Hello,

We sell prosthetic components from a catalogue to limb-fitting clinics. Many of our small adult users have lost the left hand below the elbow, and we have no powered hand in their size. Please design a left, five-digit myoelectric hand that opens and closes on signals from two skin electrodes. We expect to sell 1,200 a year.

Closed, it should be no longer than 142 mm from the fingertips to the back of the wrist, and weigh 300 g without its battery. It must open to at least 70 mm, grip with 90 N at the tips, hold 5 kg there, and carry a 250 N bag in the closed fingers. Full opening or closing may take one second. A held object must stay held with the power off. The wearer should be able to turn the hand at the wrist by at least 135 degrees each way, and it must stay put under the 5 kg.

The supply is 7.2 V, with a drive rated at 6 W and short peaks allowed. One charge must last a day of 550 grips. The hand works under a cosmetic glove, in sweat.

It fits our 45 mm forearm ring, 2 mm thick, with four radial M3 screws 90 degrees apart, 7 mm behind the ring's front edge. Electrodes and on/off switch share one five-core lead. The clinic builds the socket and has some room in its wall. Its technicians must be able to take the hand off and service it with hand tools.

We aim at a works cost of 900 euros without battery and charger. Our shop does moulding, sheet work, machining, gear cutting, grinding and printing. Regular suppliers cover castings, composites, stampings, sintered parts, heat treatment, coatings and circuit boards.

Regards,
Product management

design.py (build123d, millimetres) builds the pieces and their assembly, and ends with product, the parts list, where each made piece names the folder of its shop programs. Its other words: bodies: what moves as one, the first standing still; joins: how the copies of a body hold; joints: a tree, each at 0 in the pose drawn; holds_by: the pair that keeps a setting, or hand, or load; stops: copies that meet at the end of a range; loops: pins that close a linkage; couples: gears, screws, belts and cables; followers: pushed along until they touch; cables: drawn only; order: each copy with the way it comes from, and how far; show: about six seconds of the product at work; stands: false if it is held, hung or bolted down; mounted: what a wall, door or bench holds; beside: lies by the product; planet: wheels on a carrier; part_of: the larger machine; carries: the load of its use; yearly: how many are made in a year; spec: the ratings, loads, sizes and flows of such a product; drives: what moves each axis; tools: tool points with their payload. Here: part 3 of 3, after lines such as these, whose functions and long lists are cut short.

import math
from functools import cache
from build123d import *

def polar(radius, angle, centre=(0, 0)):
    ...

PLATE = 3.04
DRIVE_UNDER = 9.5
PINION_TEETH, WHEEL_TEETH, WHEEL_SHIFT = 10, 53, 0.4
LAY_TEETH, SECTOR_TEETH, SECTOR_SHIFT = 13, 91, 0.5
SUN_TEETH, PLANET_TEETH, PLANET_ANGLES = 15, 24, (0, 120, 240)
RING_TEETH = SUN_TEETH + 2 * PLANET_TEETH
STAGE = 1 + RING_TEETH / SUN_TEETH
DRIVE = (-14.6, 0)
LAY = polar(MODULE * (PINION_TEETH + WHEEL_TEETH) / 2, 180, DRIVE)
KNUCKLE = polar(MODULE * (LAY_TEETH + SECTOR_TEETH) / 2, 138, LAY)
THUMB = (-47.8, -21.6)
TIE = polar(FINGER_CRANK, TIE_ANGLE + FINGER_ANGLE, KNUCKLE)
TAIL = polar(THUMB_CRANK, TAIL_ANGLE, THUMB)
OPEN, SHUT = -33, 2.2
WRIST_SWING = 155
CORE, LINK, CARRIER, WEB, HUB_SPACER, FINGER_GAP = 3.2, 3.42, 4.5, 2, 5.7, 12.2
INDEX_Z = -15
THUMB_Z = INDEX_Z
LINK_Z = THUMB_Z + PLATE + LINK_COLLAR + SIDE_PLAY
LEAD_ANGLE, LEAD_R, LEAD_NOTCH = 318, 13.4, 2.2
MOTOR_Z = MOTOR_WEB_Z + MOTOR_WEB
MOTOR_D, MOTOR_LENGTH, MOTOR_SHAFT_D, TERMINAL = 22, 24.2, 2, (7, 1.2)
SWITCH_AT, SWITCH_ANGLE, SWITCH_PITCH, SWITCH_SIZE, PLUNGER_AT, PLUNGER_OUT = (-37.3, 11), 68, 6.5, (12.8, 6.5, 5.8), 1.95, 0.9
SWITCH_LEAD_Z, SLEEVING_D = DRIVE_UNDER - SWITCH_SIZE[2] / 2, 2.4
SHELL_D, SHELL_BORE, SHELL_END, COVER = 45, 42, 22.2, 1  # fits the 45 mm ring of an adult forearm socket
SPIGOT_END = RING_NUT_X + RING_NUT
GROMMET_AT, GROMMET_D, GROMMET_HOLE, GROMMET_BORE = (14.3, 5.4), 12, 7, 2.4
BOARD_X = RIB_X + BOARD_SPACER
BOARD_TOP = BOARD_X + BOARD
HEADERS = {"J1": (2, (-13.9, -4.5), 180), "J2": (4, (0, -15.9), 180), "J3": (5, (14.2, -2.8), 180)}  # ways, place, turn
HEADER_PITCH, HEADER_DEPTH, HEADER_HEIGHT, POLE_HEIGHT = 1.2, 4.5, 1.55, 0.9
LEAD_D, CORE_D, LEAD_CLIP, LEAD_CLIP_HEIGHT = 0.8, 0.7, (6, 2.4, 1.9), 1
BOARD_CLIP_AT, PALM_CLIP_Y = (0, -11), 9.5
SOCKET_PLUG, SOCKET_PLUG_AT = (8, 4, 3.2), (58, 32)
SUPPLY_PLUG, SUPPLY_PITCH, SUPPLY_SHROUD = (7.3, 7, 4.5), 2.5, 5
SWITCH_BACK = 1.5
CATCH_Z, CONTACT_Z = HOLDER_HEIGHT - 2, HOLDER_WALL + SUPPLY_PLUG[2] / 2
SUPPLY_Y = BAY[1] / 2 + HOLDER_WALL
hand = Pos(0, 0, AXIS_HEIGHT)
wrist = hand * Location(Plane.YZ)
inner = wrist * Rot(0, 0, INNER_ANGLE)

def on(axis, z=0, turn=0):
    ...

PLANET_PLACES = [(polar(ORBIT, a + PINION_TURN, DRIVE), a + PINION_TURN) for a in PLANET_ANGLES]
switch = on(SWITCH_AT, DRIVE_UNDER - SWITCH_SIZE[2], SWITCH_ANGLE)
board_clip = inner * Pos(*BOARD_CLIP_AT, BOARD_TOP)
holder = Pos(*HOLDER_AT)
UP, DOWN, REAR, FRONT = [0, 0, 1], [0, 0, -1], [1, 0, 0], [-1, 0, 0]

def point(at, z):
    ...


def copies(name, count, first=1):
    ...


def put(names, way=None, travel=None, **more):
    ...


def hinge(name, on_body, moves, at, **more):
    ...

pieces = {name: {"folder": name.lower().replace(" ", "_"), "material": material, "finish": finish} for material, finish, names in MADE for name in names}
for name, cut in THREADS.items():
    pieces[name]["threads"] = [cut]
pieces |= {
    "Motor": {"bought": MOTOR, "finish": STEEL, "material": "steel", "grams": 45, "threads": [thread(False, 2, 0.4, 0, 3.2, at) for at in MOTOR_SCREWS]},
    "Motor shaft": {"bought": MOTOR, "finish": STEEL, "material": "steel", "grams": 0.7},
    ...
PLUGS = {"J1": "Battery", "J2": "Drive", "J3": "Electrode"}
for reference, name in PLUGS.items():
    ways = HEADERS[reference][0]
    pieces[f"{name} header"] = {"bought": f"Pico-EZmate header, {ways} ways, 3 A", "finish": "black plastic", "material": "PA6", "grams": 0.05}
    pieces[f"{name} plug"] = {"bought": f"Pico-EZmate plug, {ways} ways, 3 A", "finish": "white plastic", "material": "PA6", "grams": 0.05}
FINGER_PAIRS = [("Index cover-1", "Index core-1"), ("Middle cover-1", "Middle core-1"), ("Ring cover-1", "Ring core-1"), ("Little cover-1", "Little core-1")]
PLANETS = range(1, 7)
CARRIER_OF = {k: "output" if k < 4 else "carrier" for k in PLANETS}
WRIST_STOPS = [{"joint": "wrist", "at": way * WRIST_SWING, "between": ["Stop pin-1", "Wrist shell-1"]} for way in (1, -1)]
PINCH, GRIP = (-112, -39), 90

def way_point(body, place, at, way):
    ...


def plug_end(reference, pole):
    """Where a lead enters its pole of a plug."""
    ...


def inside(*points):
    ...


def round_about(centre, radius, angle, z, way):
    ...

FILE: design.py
def through_wrist(side, outer):
    """From a clip on the base a lead hangs in a loop, rises into the spigot and runs along the wrist's axis, through the board, to the clip on it.
    The 55 mm between the clips lie loose, so that a full turn to either stop twists the four leads by under 3 degrees a mm."""
    pole = 2.5 - side * (outer + 0.5)
    y, across, x = side * (PALM_CLIP_Y + outer - 0.5), HEADER_PITCH * (2.5 - pole), -LEAD_CLIP_HEIGHT
    rise, bottom = side * (1.35 - 0.9 * outer), -12.5 - outer
    bundle = side * 0.42, side * (0.84 * outer - 0.42)
    return [way_point("palm", hand, (x, y, 1.5), DOWN), way_point("palm", hand, (x, y, -8.5), DOWN), way_point("palm", hand, (x - 0.3, (y + rise) / 2, bottom), (0, -side, 0)),
            way_point("palm", hand, (-2.1, rise, -8.5), UP), way_point("palm", hand, (-2.1, rise, -3.4), UP), way_point("palm", hand, (1.2, *bundle), REAR),
            way_point("wrist", wrist, (*bundle, SPIGOT_END), UP), *inside(((0.7 * across, 0, BOARD_X), UP), ((0.8 * across, -3.5, BOARD_TOP + 2.2), (0, -1, 0))),
            way_point("wrist", board_clip, (across, LEAD_CLIP[1] / 2, LEAD_CLIP_HEIGHT), (0, -1, 0)), way_point("wrist", board_clip, (across, -LEAD_CLIP[1] / 2, LEAD_CLIP_HEIGHT), (0, -1, 0)),
            plug_end("J2", pole)]


def motor_lead(outer):
    cap, top, side = on(DRIVE, 0, LEAD_ANGLE), MOTOR_Z + MOTOR_LENGTH + 0.7, 1 - 2 * outer
    return [way_point("palm", cap, (TERMINAL[0] + 0.8, side * TERMINAL[1], top), REAR), way_point("palm", cap, (LEAD_R - 2.8, side * 0.5, top), REAR),
            way_point("palm", cap, (LEAD_R, side * 0.45, top - 2.8), DOWN), way_point("palm", cap, (LEAD_R, side * 0.45, DRIVE_UNDER - 0.5), DOWN), *through_wrist(-1, outer)]


def switch_loop(height):
    return [way_point("palm", hand, (*polar(radius, angle, DRIVE), height), (*polar(1, way), 0)) for radius, angle, way in ((16, 120, 22), (15, 70, -20))]


def switch_lead(outer):
    return [way_point("palm", switch, (5.08 * outer, -SWITCH_BACK - 2, SWITCH_SIZE[2] / 2), (0.6, -1, 0)), *switch_loop(SWITCH_LEAD_Z + LEAD_D * (outer - 0.5)), *through_wrist(1, outer)]


def through_grommet(k):
    """One core of the white lead, on its way in."""
    spread = polar(LEAD_D * (k > 0), 60 * k)
    x, y = GROMMET_AT[0] + spread[0], GROMMET_AT[1] + spread[1]
    _, across, high = (inner * Pos(x, y)).position
    fan = [2.2 * (a - b) for a, b in zip((across, high), list((inner * Pos(*GROMMET_AT)).position)[1:])]
    return [["wrist", [45, across + fan[0], high + fan[1] - 0.5], [-1, 0, 0.12]], *inside(((x, y, SHELL_END + 5), DOWN), ((x, y, SHELL_END - 0.4), DOWN))]


def socket_core(pole):
    """50 to 80 mm lie in one turn over the board, so that the cover can be laid open."""
    centre, end = (5, 2), SOCKET_PLUG_AT[0] + 1.25 * (pole - 3)
    radius = HEADERS["J3"][1][0] - HEADER_PITCH * (pole - 3) - centre[0]
    turn = [round_about(centre, radius, angle, BOARD_TOP + z, -1) for angle, z in ((-10, 4), (-90, 3.8), (180, 3.2), (90, 2.4), (15, 1.6))]
    return [["wrist", [end, SOCKET_PLUG_AT[1], 1.4], [0, -1, 0]], ["wrist", [end, 16 + LEAD_D * (pole - 3), 14], [-0.05, -0.45, 1]], *through_grommet((6, 5, 0, 4, 3)[pole - 1]), *inside(*turn), plug_end("J3", pole)]


def supply_core(pole):
    """45 mm lie in a bow over the board."""
    side, centre = 3 - 2 * pole, (0.5, 2)
    end = side * SUPPLY_PITCH / 2, SUPPLY_Y + SUPPLY_PLUG[1], CONTACT_Z
    bow = [round_about(centre, radius - 0.45 * side, angle, BOARD_TOP + z, 1) for radius, angle, z in ((15, 36, 4.4), (14, 90, 4.2), (11, 145, 4))]
    return [way_point("wrist", holder, end, (0, 1, 0)), way_point("wrist", holder, (end[0] - 3, end[1] + 6, 16), (-0.5, 0, 1)), *through_grommet(3 - pole), *inside(*bow), plug_end("J1", pole)]


product = {
    "name": "Myoelectric prosthetic hand, five digits, left, small",
    "yearly": 1200,
    "pieces": pieces,
    "bodies": {
        "wrist": ["Wrist shell-1"],
        "palm": ["Base-1", "Lead bush-1", *copies("Lead clip", 2, 2), "Stop pin-1", "Friction washer-1", "Key washer-1", "Ring nut-1", "Far plate-1", "Drive plate-1", *copies("Plate washer", 3),
                 *copies("Plate screw", 3), *copies("Lug screw", 2), *copies("Lug nut", 2), *copies("Layshaft bush", 2), "Pinion bush-1", "Knuckle axle-1", "Thumb axle-1", "Axle screw-1",
                 *copies("Axle nut", 3), "Knuckle spacer-1", "Outer collar-1", "Axle washer-1", "Thumb washer-1", "Limit switch-1",
                 *copies("Switch screw", 2), *copies("Switch nut", 2), "Drive housing-1", *copies("Drive screw", 3), "Cap-1", "Bearing flange-1", "Bearing outer ring-1", *copies("Gear shim", 2),
                 "Lock ring-1", "Ring gear-1", *copies("Motor screw", 3), "Motor-1"],
        "fingers": ["Sector-1", "Trip pin-1", "Finger carrier-1", "Opening stop-1", "Hub spacer-1", "Knuckle bush-1", "Outer bush-1", *(name for pair in FINGER_PAIRS for name in pair),
                    "Tie rod-1", "Dome nut-1", "Tie washer-1", "Tie screw-1", *copies("Tie sleeve", 2), "Link bush-1"],
        "link": ["Link-1"],
        "thumb": ["Thumb core-1", "Thumb cover-1", "Thumb bush-1", "Thumb nut-1", "Link pin-1", "Link screw-1", "Link clip-1"],
        "layshaft": ["Layshaft-1", "Clutch wheel-1", "Clutch disc-1", "Clutch spring-1", "Clutch nut-1"],
        "output": ["Drive pinion-1", "Bearing inner ring-1", "Lock cam-1", *copies("Lock roller", 6), *copies("Lock spring", 3), "Carrier disc-1", *copies("Dog pin", 3)],
        "carrier": ["Carrier disc-2", "Sun-1", *copies("Planet pin", 3)],
        **{f"planet {k}": [f"Planet-{k}"] for k in PLANETS},
        "rotor": ["Motor shaft-1", "Motor pinion-1"],
        "plunger": ["Switch plunger-1"],
    },
    "joins": [
        *([cover, core, "overmould"] for cover, core in [*FINGER_PAIRS, ("Thumb cover-1", "Thumb core-1")]),
        ["Lock ring-1", "Bearing flange-1", "glue"], ["Motor pinion-1", "Motor shaft-1", "glue"],
        ["Lead clip-1", "Control board-1", "glue"], *([name, "Base-1", "glue"] for name in copies("Lead clip", 2, 2)),
        *(["Knuckle bush-1", name, "press"] for name in ("Index core-1", "Finger carrier-1", "Sector-1", "Middle core-1")),
        *(["Outer bush-1", name, "press"] for name in ("Ring core-1", "Little core-1")),
        *([name, "Carrier disc-1", "press"] for name in copies("Dog pin", 3)),
        *([name, "Carrier disc-2", "press"] for name in ["Sun-1", *copies("Planet pin", 3)]),
        *([f"{name} header-1", "Control board-1", "solder"] for name in PLUGS.values()),
        *([f"{name} plug-1", f"{name} header-1", "press"] for name in PLUGS.values()), *([name, "Battery holder-1", "press"] for name in ["Supply plug-1", *copies("Battery contact", 2)]),
        ["Thumb bush-1", "Thumb core-1", "press"], ["Link pin-1", "Thumb core-1", "press"], ["Trip pin-1", "Sector-1", "press"], ["Opening stop-1", "Finger carrier-1", "press"],
        ["Layshaft bush-1", "Far plate-1", "press"], ["Pinion bush-1", "Far plate-1", "press"], ["Layshaft bush-2", "Drive plate-1", "press"],
        ["Bearing outer ring-1", "Bearing flange-1", "press"], ["Bearing inner ring-1", "Drive pinion-1", "press"],
        ["Stop pin-1", "Base-1", "press"], ["Lead bush-1", "Base-1", "press"], ["Wrist bush-1", "Wrist shell-1", "press"],
        ["Grommet-1", "Wrist cover-1", "snap"], ["Cap-1", "Drive housing-1", "snap"], ["Battery-1", "Battery holder-1", "snap"],
    ],
    "joints": [
        {"name": "wrist", "type": "hinge", "on": "wrist", "moves": "palm", "at": point((0, 0), 0), "axis": REAR, "range": [-WRIST_SWING, WRIST_SWING],
         "holds_by": ["Friction washer-1", "Wrist shell-1"]},
        hinge("knuckle", "palm", "fingers", KNUCKLE, range=[OPEN, SHUT]),
        hinge("link", "fingers", "link", TIE),
        hinge("thumb", "palm", "thumb", THUMB),
        hinge("layshaft", "palm", "layshaft", LAY),
        *(hinge(name, "palm", name, DRIVE) for name in ("output", "carrier", "rotor")),
        *(hinge(f"planet {k}", CARRIER_OF[k], f"planet {k}", PLANET_PLACES[(k - 1) % 3][0]) for k in PLANETS),
        {"name": "plunger", "type": "slide", "on": "palm", "moves": "plunger", "at": point(SWITCH_AT, DRIVE_UNDER - SWITCH_SIZE[2] / 2), "axis": [*polar(1, SWITCH_ANGLE - 90), 0], "range": [0, 0.8]},
    ],
    "stops": WRIST_STOPS,
    "loops": [{"between": ["link", "thumb"], "at": point(TAIL, LINK_Z + LINK / 2), "axis": UP}],
    "couples": [
        {"follows": "layshaft", "drive": "knuckle", "ratio": -SECTOR_TEETH / LAY_TEETH, "between": ["Layshaft-1", "Sector-1"]},
        {"follows": "output", "drive": "layshaft", "ratio": -WHEEL_TEETH / PINION_TEETH, "between": ["Drive pinion-1", "Clutch wheel-1"]},
        *({"follows": f"planet {k}", "drive": CARRIER_OF[k], "ratio": -RING_TEETH / PLANET_TEETH, "between": [f"Planet-{k}", "Ring gear-1"], "planet": True} for k in PLANETS),
        {"follows": "carrier", "drive": "output", "ratio": STAGE, "between": ["Sun-1", "Planet-1"], "planet": True},
        {"follows": "rotor", "drive": "carrier", "ratio": STAGE, "between": ["Motor pinion-1", "Planet-4"], "planet": True},
    ],
    "followers": [{"joint": "plunger", "between": ["Switch plunger-1", "Trip pin-1"], "toward": -1}],
    # 7.0 mN m an ampere: 6.7 mN m steady and 20.6 at the driver's limit, times 1003, times 0.85 for the planets and 0.92 for each spur stage; the backlock is the brake
    "drives": [{"joint": "knuckle", "by": ["Motor-1", "Motor shaft-1"], "rated": 4.5, "peak": 14.8, "speed": 50, "brake": True}],
    "tools": [{"on": "Index cover-1", "at": point(PINCH, INDEX_Z + CORE / 2), "payload_kg": 5}],
    # Battery rail, 6.4 to 8.4 V: pack, the holder's contacts, supply plug, J1, resettable fuse F1, power transistor Q1, bridge Q2 to Q5, J2 poles 3 and 4, motor, and back through the shunt R2.
    # The same rail feeds both skin electrodes, 2 mA, by fuse F2 and J3 poles 1 and 2; their signals come back on poles 3 and 4. The socket's on/off switch closes pole 5 to pole 2; when it opens, Q1 cuts the drive.
    # Logic rail, 3.3 V, 1 mA from U1: controller U2 and current amplifier U3, 0.75 V an ampere. U2's comparator chops the current at 2.95 A at the most, within 0.04 A.
    # The limit switch closes J2 pole 2 to pole 1, and Q4 and Q5 brake by shorting the motor.
    # Opening starts with a kick at the full current, which frees the backlock. Below 6.6 V the hand only opens, so that a flat pack never leaves it shut.
    "cables": [
        *({"d": LEAD_D, "finish": "black rubber", "through": lead(outer)} for lead in (motor_lead, switch_lead) for outer in (0, 1)),
        {"d": SLEEVING_D, "finish": "black rubber", "through": switch_loop(SWITCH_LEAD_Z)},
        *({"d": CORE_D, "finish": "white rubber", "through": socket_core(pole)} for pole in range(1, 6)),
        *({"d": LEAD_D, "finish": "white rubber", "through": supply_core(pole)} for pole in (1, 2)),
    ],
    "order": [
        {"group": "dog carrier", "steps": [put("Carrier disc-1"), put(copies("Dog pin", 3), DOWN, 8)]},
        {"group": "sun carrier", "steps": [put("Carrier disc-2"), put("Sun-1", DOWN, 6), put(copies("Planet pin", 3), UP, 6)]},
        {"group": "motor", "steps": [put(["Motor-1", "Motor shaft-1"]), put("Motor pinion-1", DOWN, 8)]},
        {"group": "gearhead", "steps": [
            put("Bearing flange-1"), put(["Bearing outer ring-1", "Bearing inner ring-1"], UP, 10), put("Drive pinion-1", DOWN, 12), put("Gear shim-1", UP, 8), put("Lock ring-1", UP, 8),
            put("Lock cam-1", UP, 8), put(copies("Lock roller", 6), UP, 8), put(copies("Lock spring", 3), UP, 8), put("@dog carrier", UP, 8), put("Ring gear-1", UP, 8),
            put(copies("Planet", 3), UP, 10), put("@sun carrier", UP, 10), put(copies("Planet", 3, 4), UP, 6), put("Gear shim-2", UP, 4)]},
        {"group": "drive", "steps": [put("Drive housing-1"), put("@motor", UP, 28), put(copies("Motor screw", 3), DOWN, 22), put("@gearhead", DOWN, 18)]},
        {"group": "clutch", "steps": [put("Layshaft-1"), put("Clutch wheel-1", DOWN, 12), put("Clutch disc-1", DOWN, 10), put("Clutch spring-1", DOWN, 10), put("Clutch nut-1", DOWN, 10)]},
        *({"group": cover[:-8].lower(), "steps": [put(core), put(cover, in_place="poured")]} for cover, core in FINGER_PAIRS),
        {"group": "thumb", "steps": [put("Thumb core-1"), put("Thumb cover-1", in_place="poured"), put("Thumb bush-1", UP, 12), put("Thumb nut-1", DOWN, 8), put("Link pin-1", UP, 6),
                                     put("Link screw-1", DOWN, 6), put("Link-1", UP, 10), put("Link clip-1", [0, -1, 0], 7)]},
        {"group": "sector", "steps": [put("Sector-1"), put("Trip pin-1", UP, 5)]},
        {"group": "finger carrier", "steps": [put("Finger carrier-1"), put("Opening stop-1", DOWN, 6)]},
        {"group": "digits", "steps": [
            put("@index"), put("Knuckle bush-1", DOWN, 26), put("Tie rod-1", UP, 10), put("Dome nut-1", DOWN, 10), put(["Hub spacer-1", "Link bush-1"], UP, 50), put("@thumb", UP, 60),
            put("@finger carrier", UP, 50), put("@sector", UP, 45), put("@middle", UP, 40)]},
        {"group": "outer fingers", "steps": [put("@ring"), put("Outer bush-1", UP, 10), put("Tie sleeve-2", UP, 10), put("@little", UP, 10)]},
        {"group": "drive plate", "steps": [put("Drive plate-1"), put("Layshaft bush-2", DOWN, 5), put(["Limit switch-1", "Switch plunger-1"], DOWN, 3), put(copies("Switch screw", 2), UP, 12),
                                           put(copies("Switch nut", 2), DOWN, 4)]},
        {"group": "wrist", "steps": [put("Wrist shell-1"), put("Wrist bush-1", FRONT, 4)]},

        {"group": "base", "steps": [put("Base-1"), put(["Lead bush-1", *copies("Lead clip", 2, 2)], FRONT, 26), put("Stop pin-1", REAR, 6), put("Friction washer-1", REAR, 8), put("@wrist", REAR, 8),
                                    put("Wrist spring-1", REAR, 20), put("Key washer-1", REAR, 20), put("Ring nut-1", REAR, 20)]},
        {"group": "board", "steps": [put("Control board-1"), put([*(f"{name} header-1" for name in PLUGS.values()), "Lead clip-1"], REAR, 4)]},
        {"group": "cover", "steps": [put("Wrist cover-1"), put("Cover seal-1", FRONT, 4), put("Grommet-1", REAR, 5)]},
        {"group": "battery", "steps": [put(["Battery holder-1", *copies("Battery contact", 2)]), put("Supply plug-1", [0, 1, 0], 8), put("Battery-1", UP, 12)]},
        put("Far plate-1"), put(["Layshaft bush-1", "Pinion bush-1"], UP, 5), put(["Knuckle axle-1", "Thumb axle-1"], UP, 8), put(copies("Axle nut", 2), DOWN, 5),
        put("@clutch", UP, 6), put("@digits", UP, 62), put(["Knuckle spacer-1", "Thumb washer-1"], UP, 36), put("@drive plate", UP, 42),
        put("Axle nut-3", UP, 5), put("@drive", UP, 42), put(copies("Drive screw", 3), UP, 16), put("@base", REAR, 18), put(copies("Plate washer", 3), DOWN, 3),
        put(copies("Plate screw", 3), DOWN, 10), put("Lug nut-1", [0, 1, 0], 12), put("Lug nut-2", [0, -1, 0], 12), put(copies("Lug screw", 2), UP, 12), put("Cap-1", UP, 18),
        put(["Outer collar-1", "Tie sleeve-1"], UP, 34), put("@outer fingers", UP, 26), put(["Tie washer-1", "Axle washer-1"], UP, 8), put(["Tie screw-1", "Axle screw-1"], UP, 14),
        put(copies("Board spacer", 2), REAR, 20), put("@board", REAR, 20), put(copies("Standoff", 2), REAR, 22), put([f"{name} plug-1" for name in PLUGS.values()], REAR, 18),
        put("@cover", REAR, 8), put(copies("Cover screw", 2), REAR, 6), put("Socket plug-1", UP, 12), put("@battery", UP, 20),
    ],
    "show": [
        {"move": {"knuckle": OPEN}, "seconds": 1.2}, {"move": {"wrist": -80}, "seconds": 1.1}, {"move": {"knuckle": SHUT}, "seconds": 1.2},
        {"move": {"wrist": 0}, "seconds": 1.1}, {"move": {"knuckle": OPEN}, "seconds": 0.9}, {"move": {"knuckle": 0}, "seconds": 0.9},
    ],
    "carries": [{"on": [cover for cover, core in FINGER_PAIRS], "newtons": 250, "way": FRONT}],  # a bag hanging in the closed fingers
    "stands": False,
    "mounted": ["Wrist shell-1"],
    "beside": ["Socket plug-1", "Supply plug-1", "Battery holder-1", *copies("Battery contact", 2), "Battery-1"],
    "part_of": "below-elbow prosthesis: its forearm socket holds the wrist shell by four radial M3 screws that reach 4 to 5 into it, the two skin electrodes and the on/off switch on one keyed plug, "
               "and the battery's holder, on another, in its wall; a cosmetic glove covers the hand and its gears",
    # Length and mass are the hand's, without the battery and plugs that lie beside it.
    "spec": {"size": [142, None, None], "grams": 300, "volts": 7.2, "watts": 6, "mates": [["Wrist shell-1", "M3"]],
             "loads": [{"on": "Thumb cover-1", "newtons": GRIP, "way": [0, -1, 0], "at": point((PINCH[0], PINCH[1] - 5), THUMB_Z + PLATE / 2)},
                       {"on": "Index cover-1", "newtons": GRIP, "way": [0, 1, 0], "at": point(PINCH, INDEX_Z + CORE / 2)}]},
}
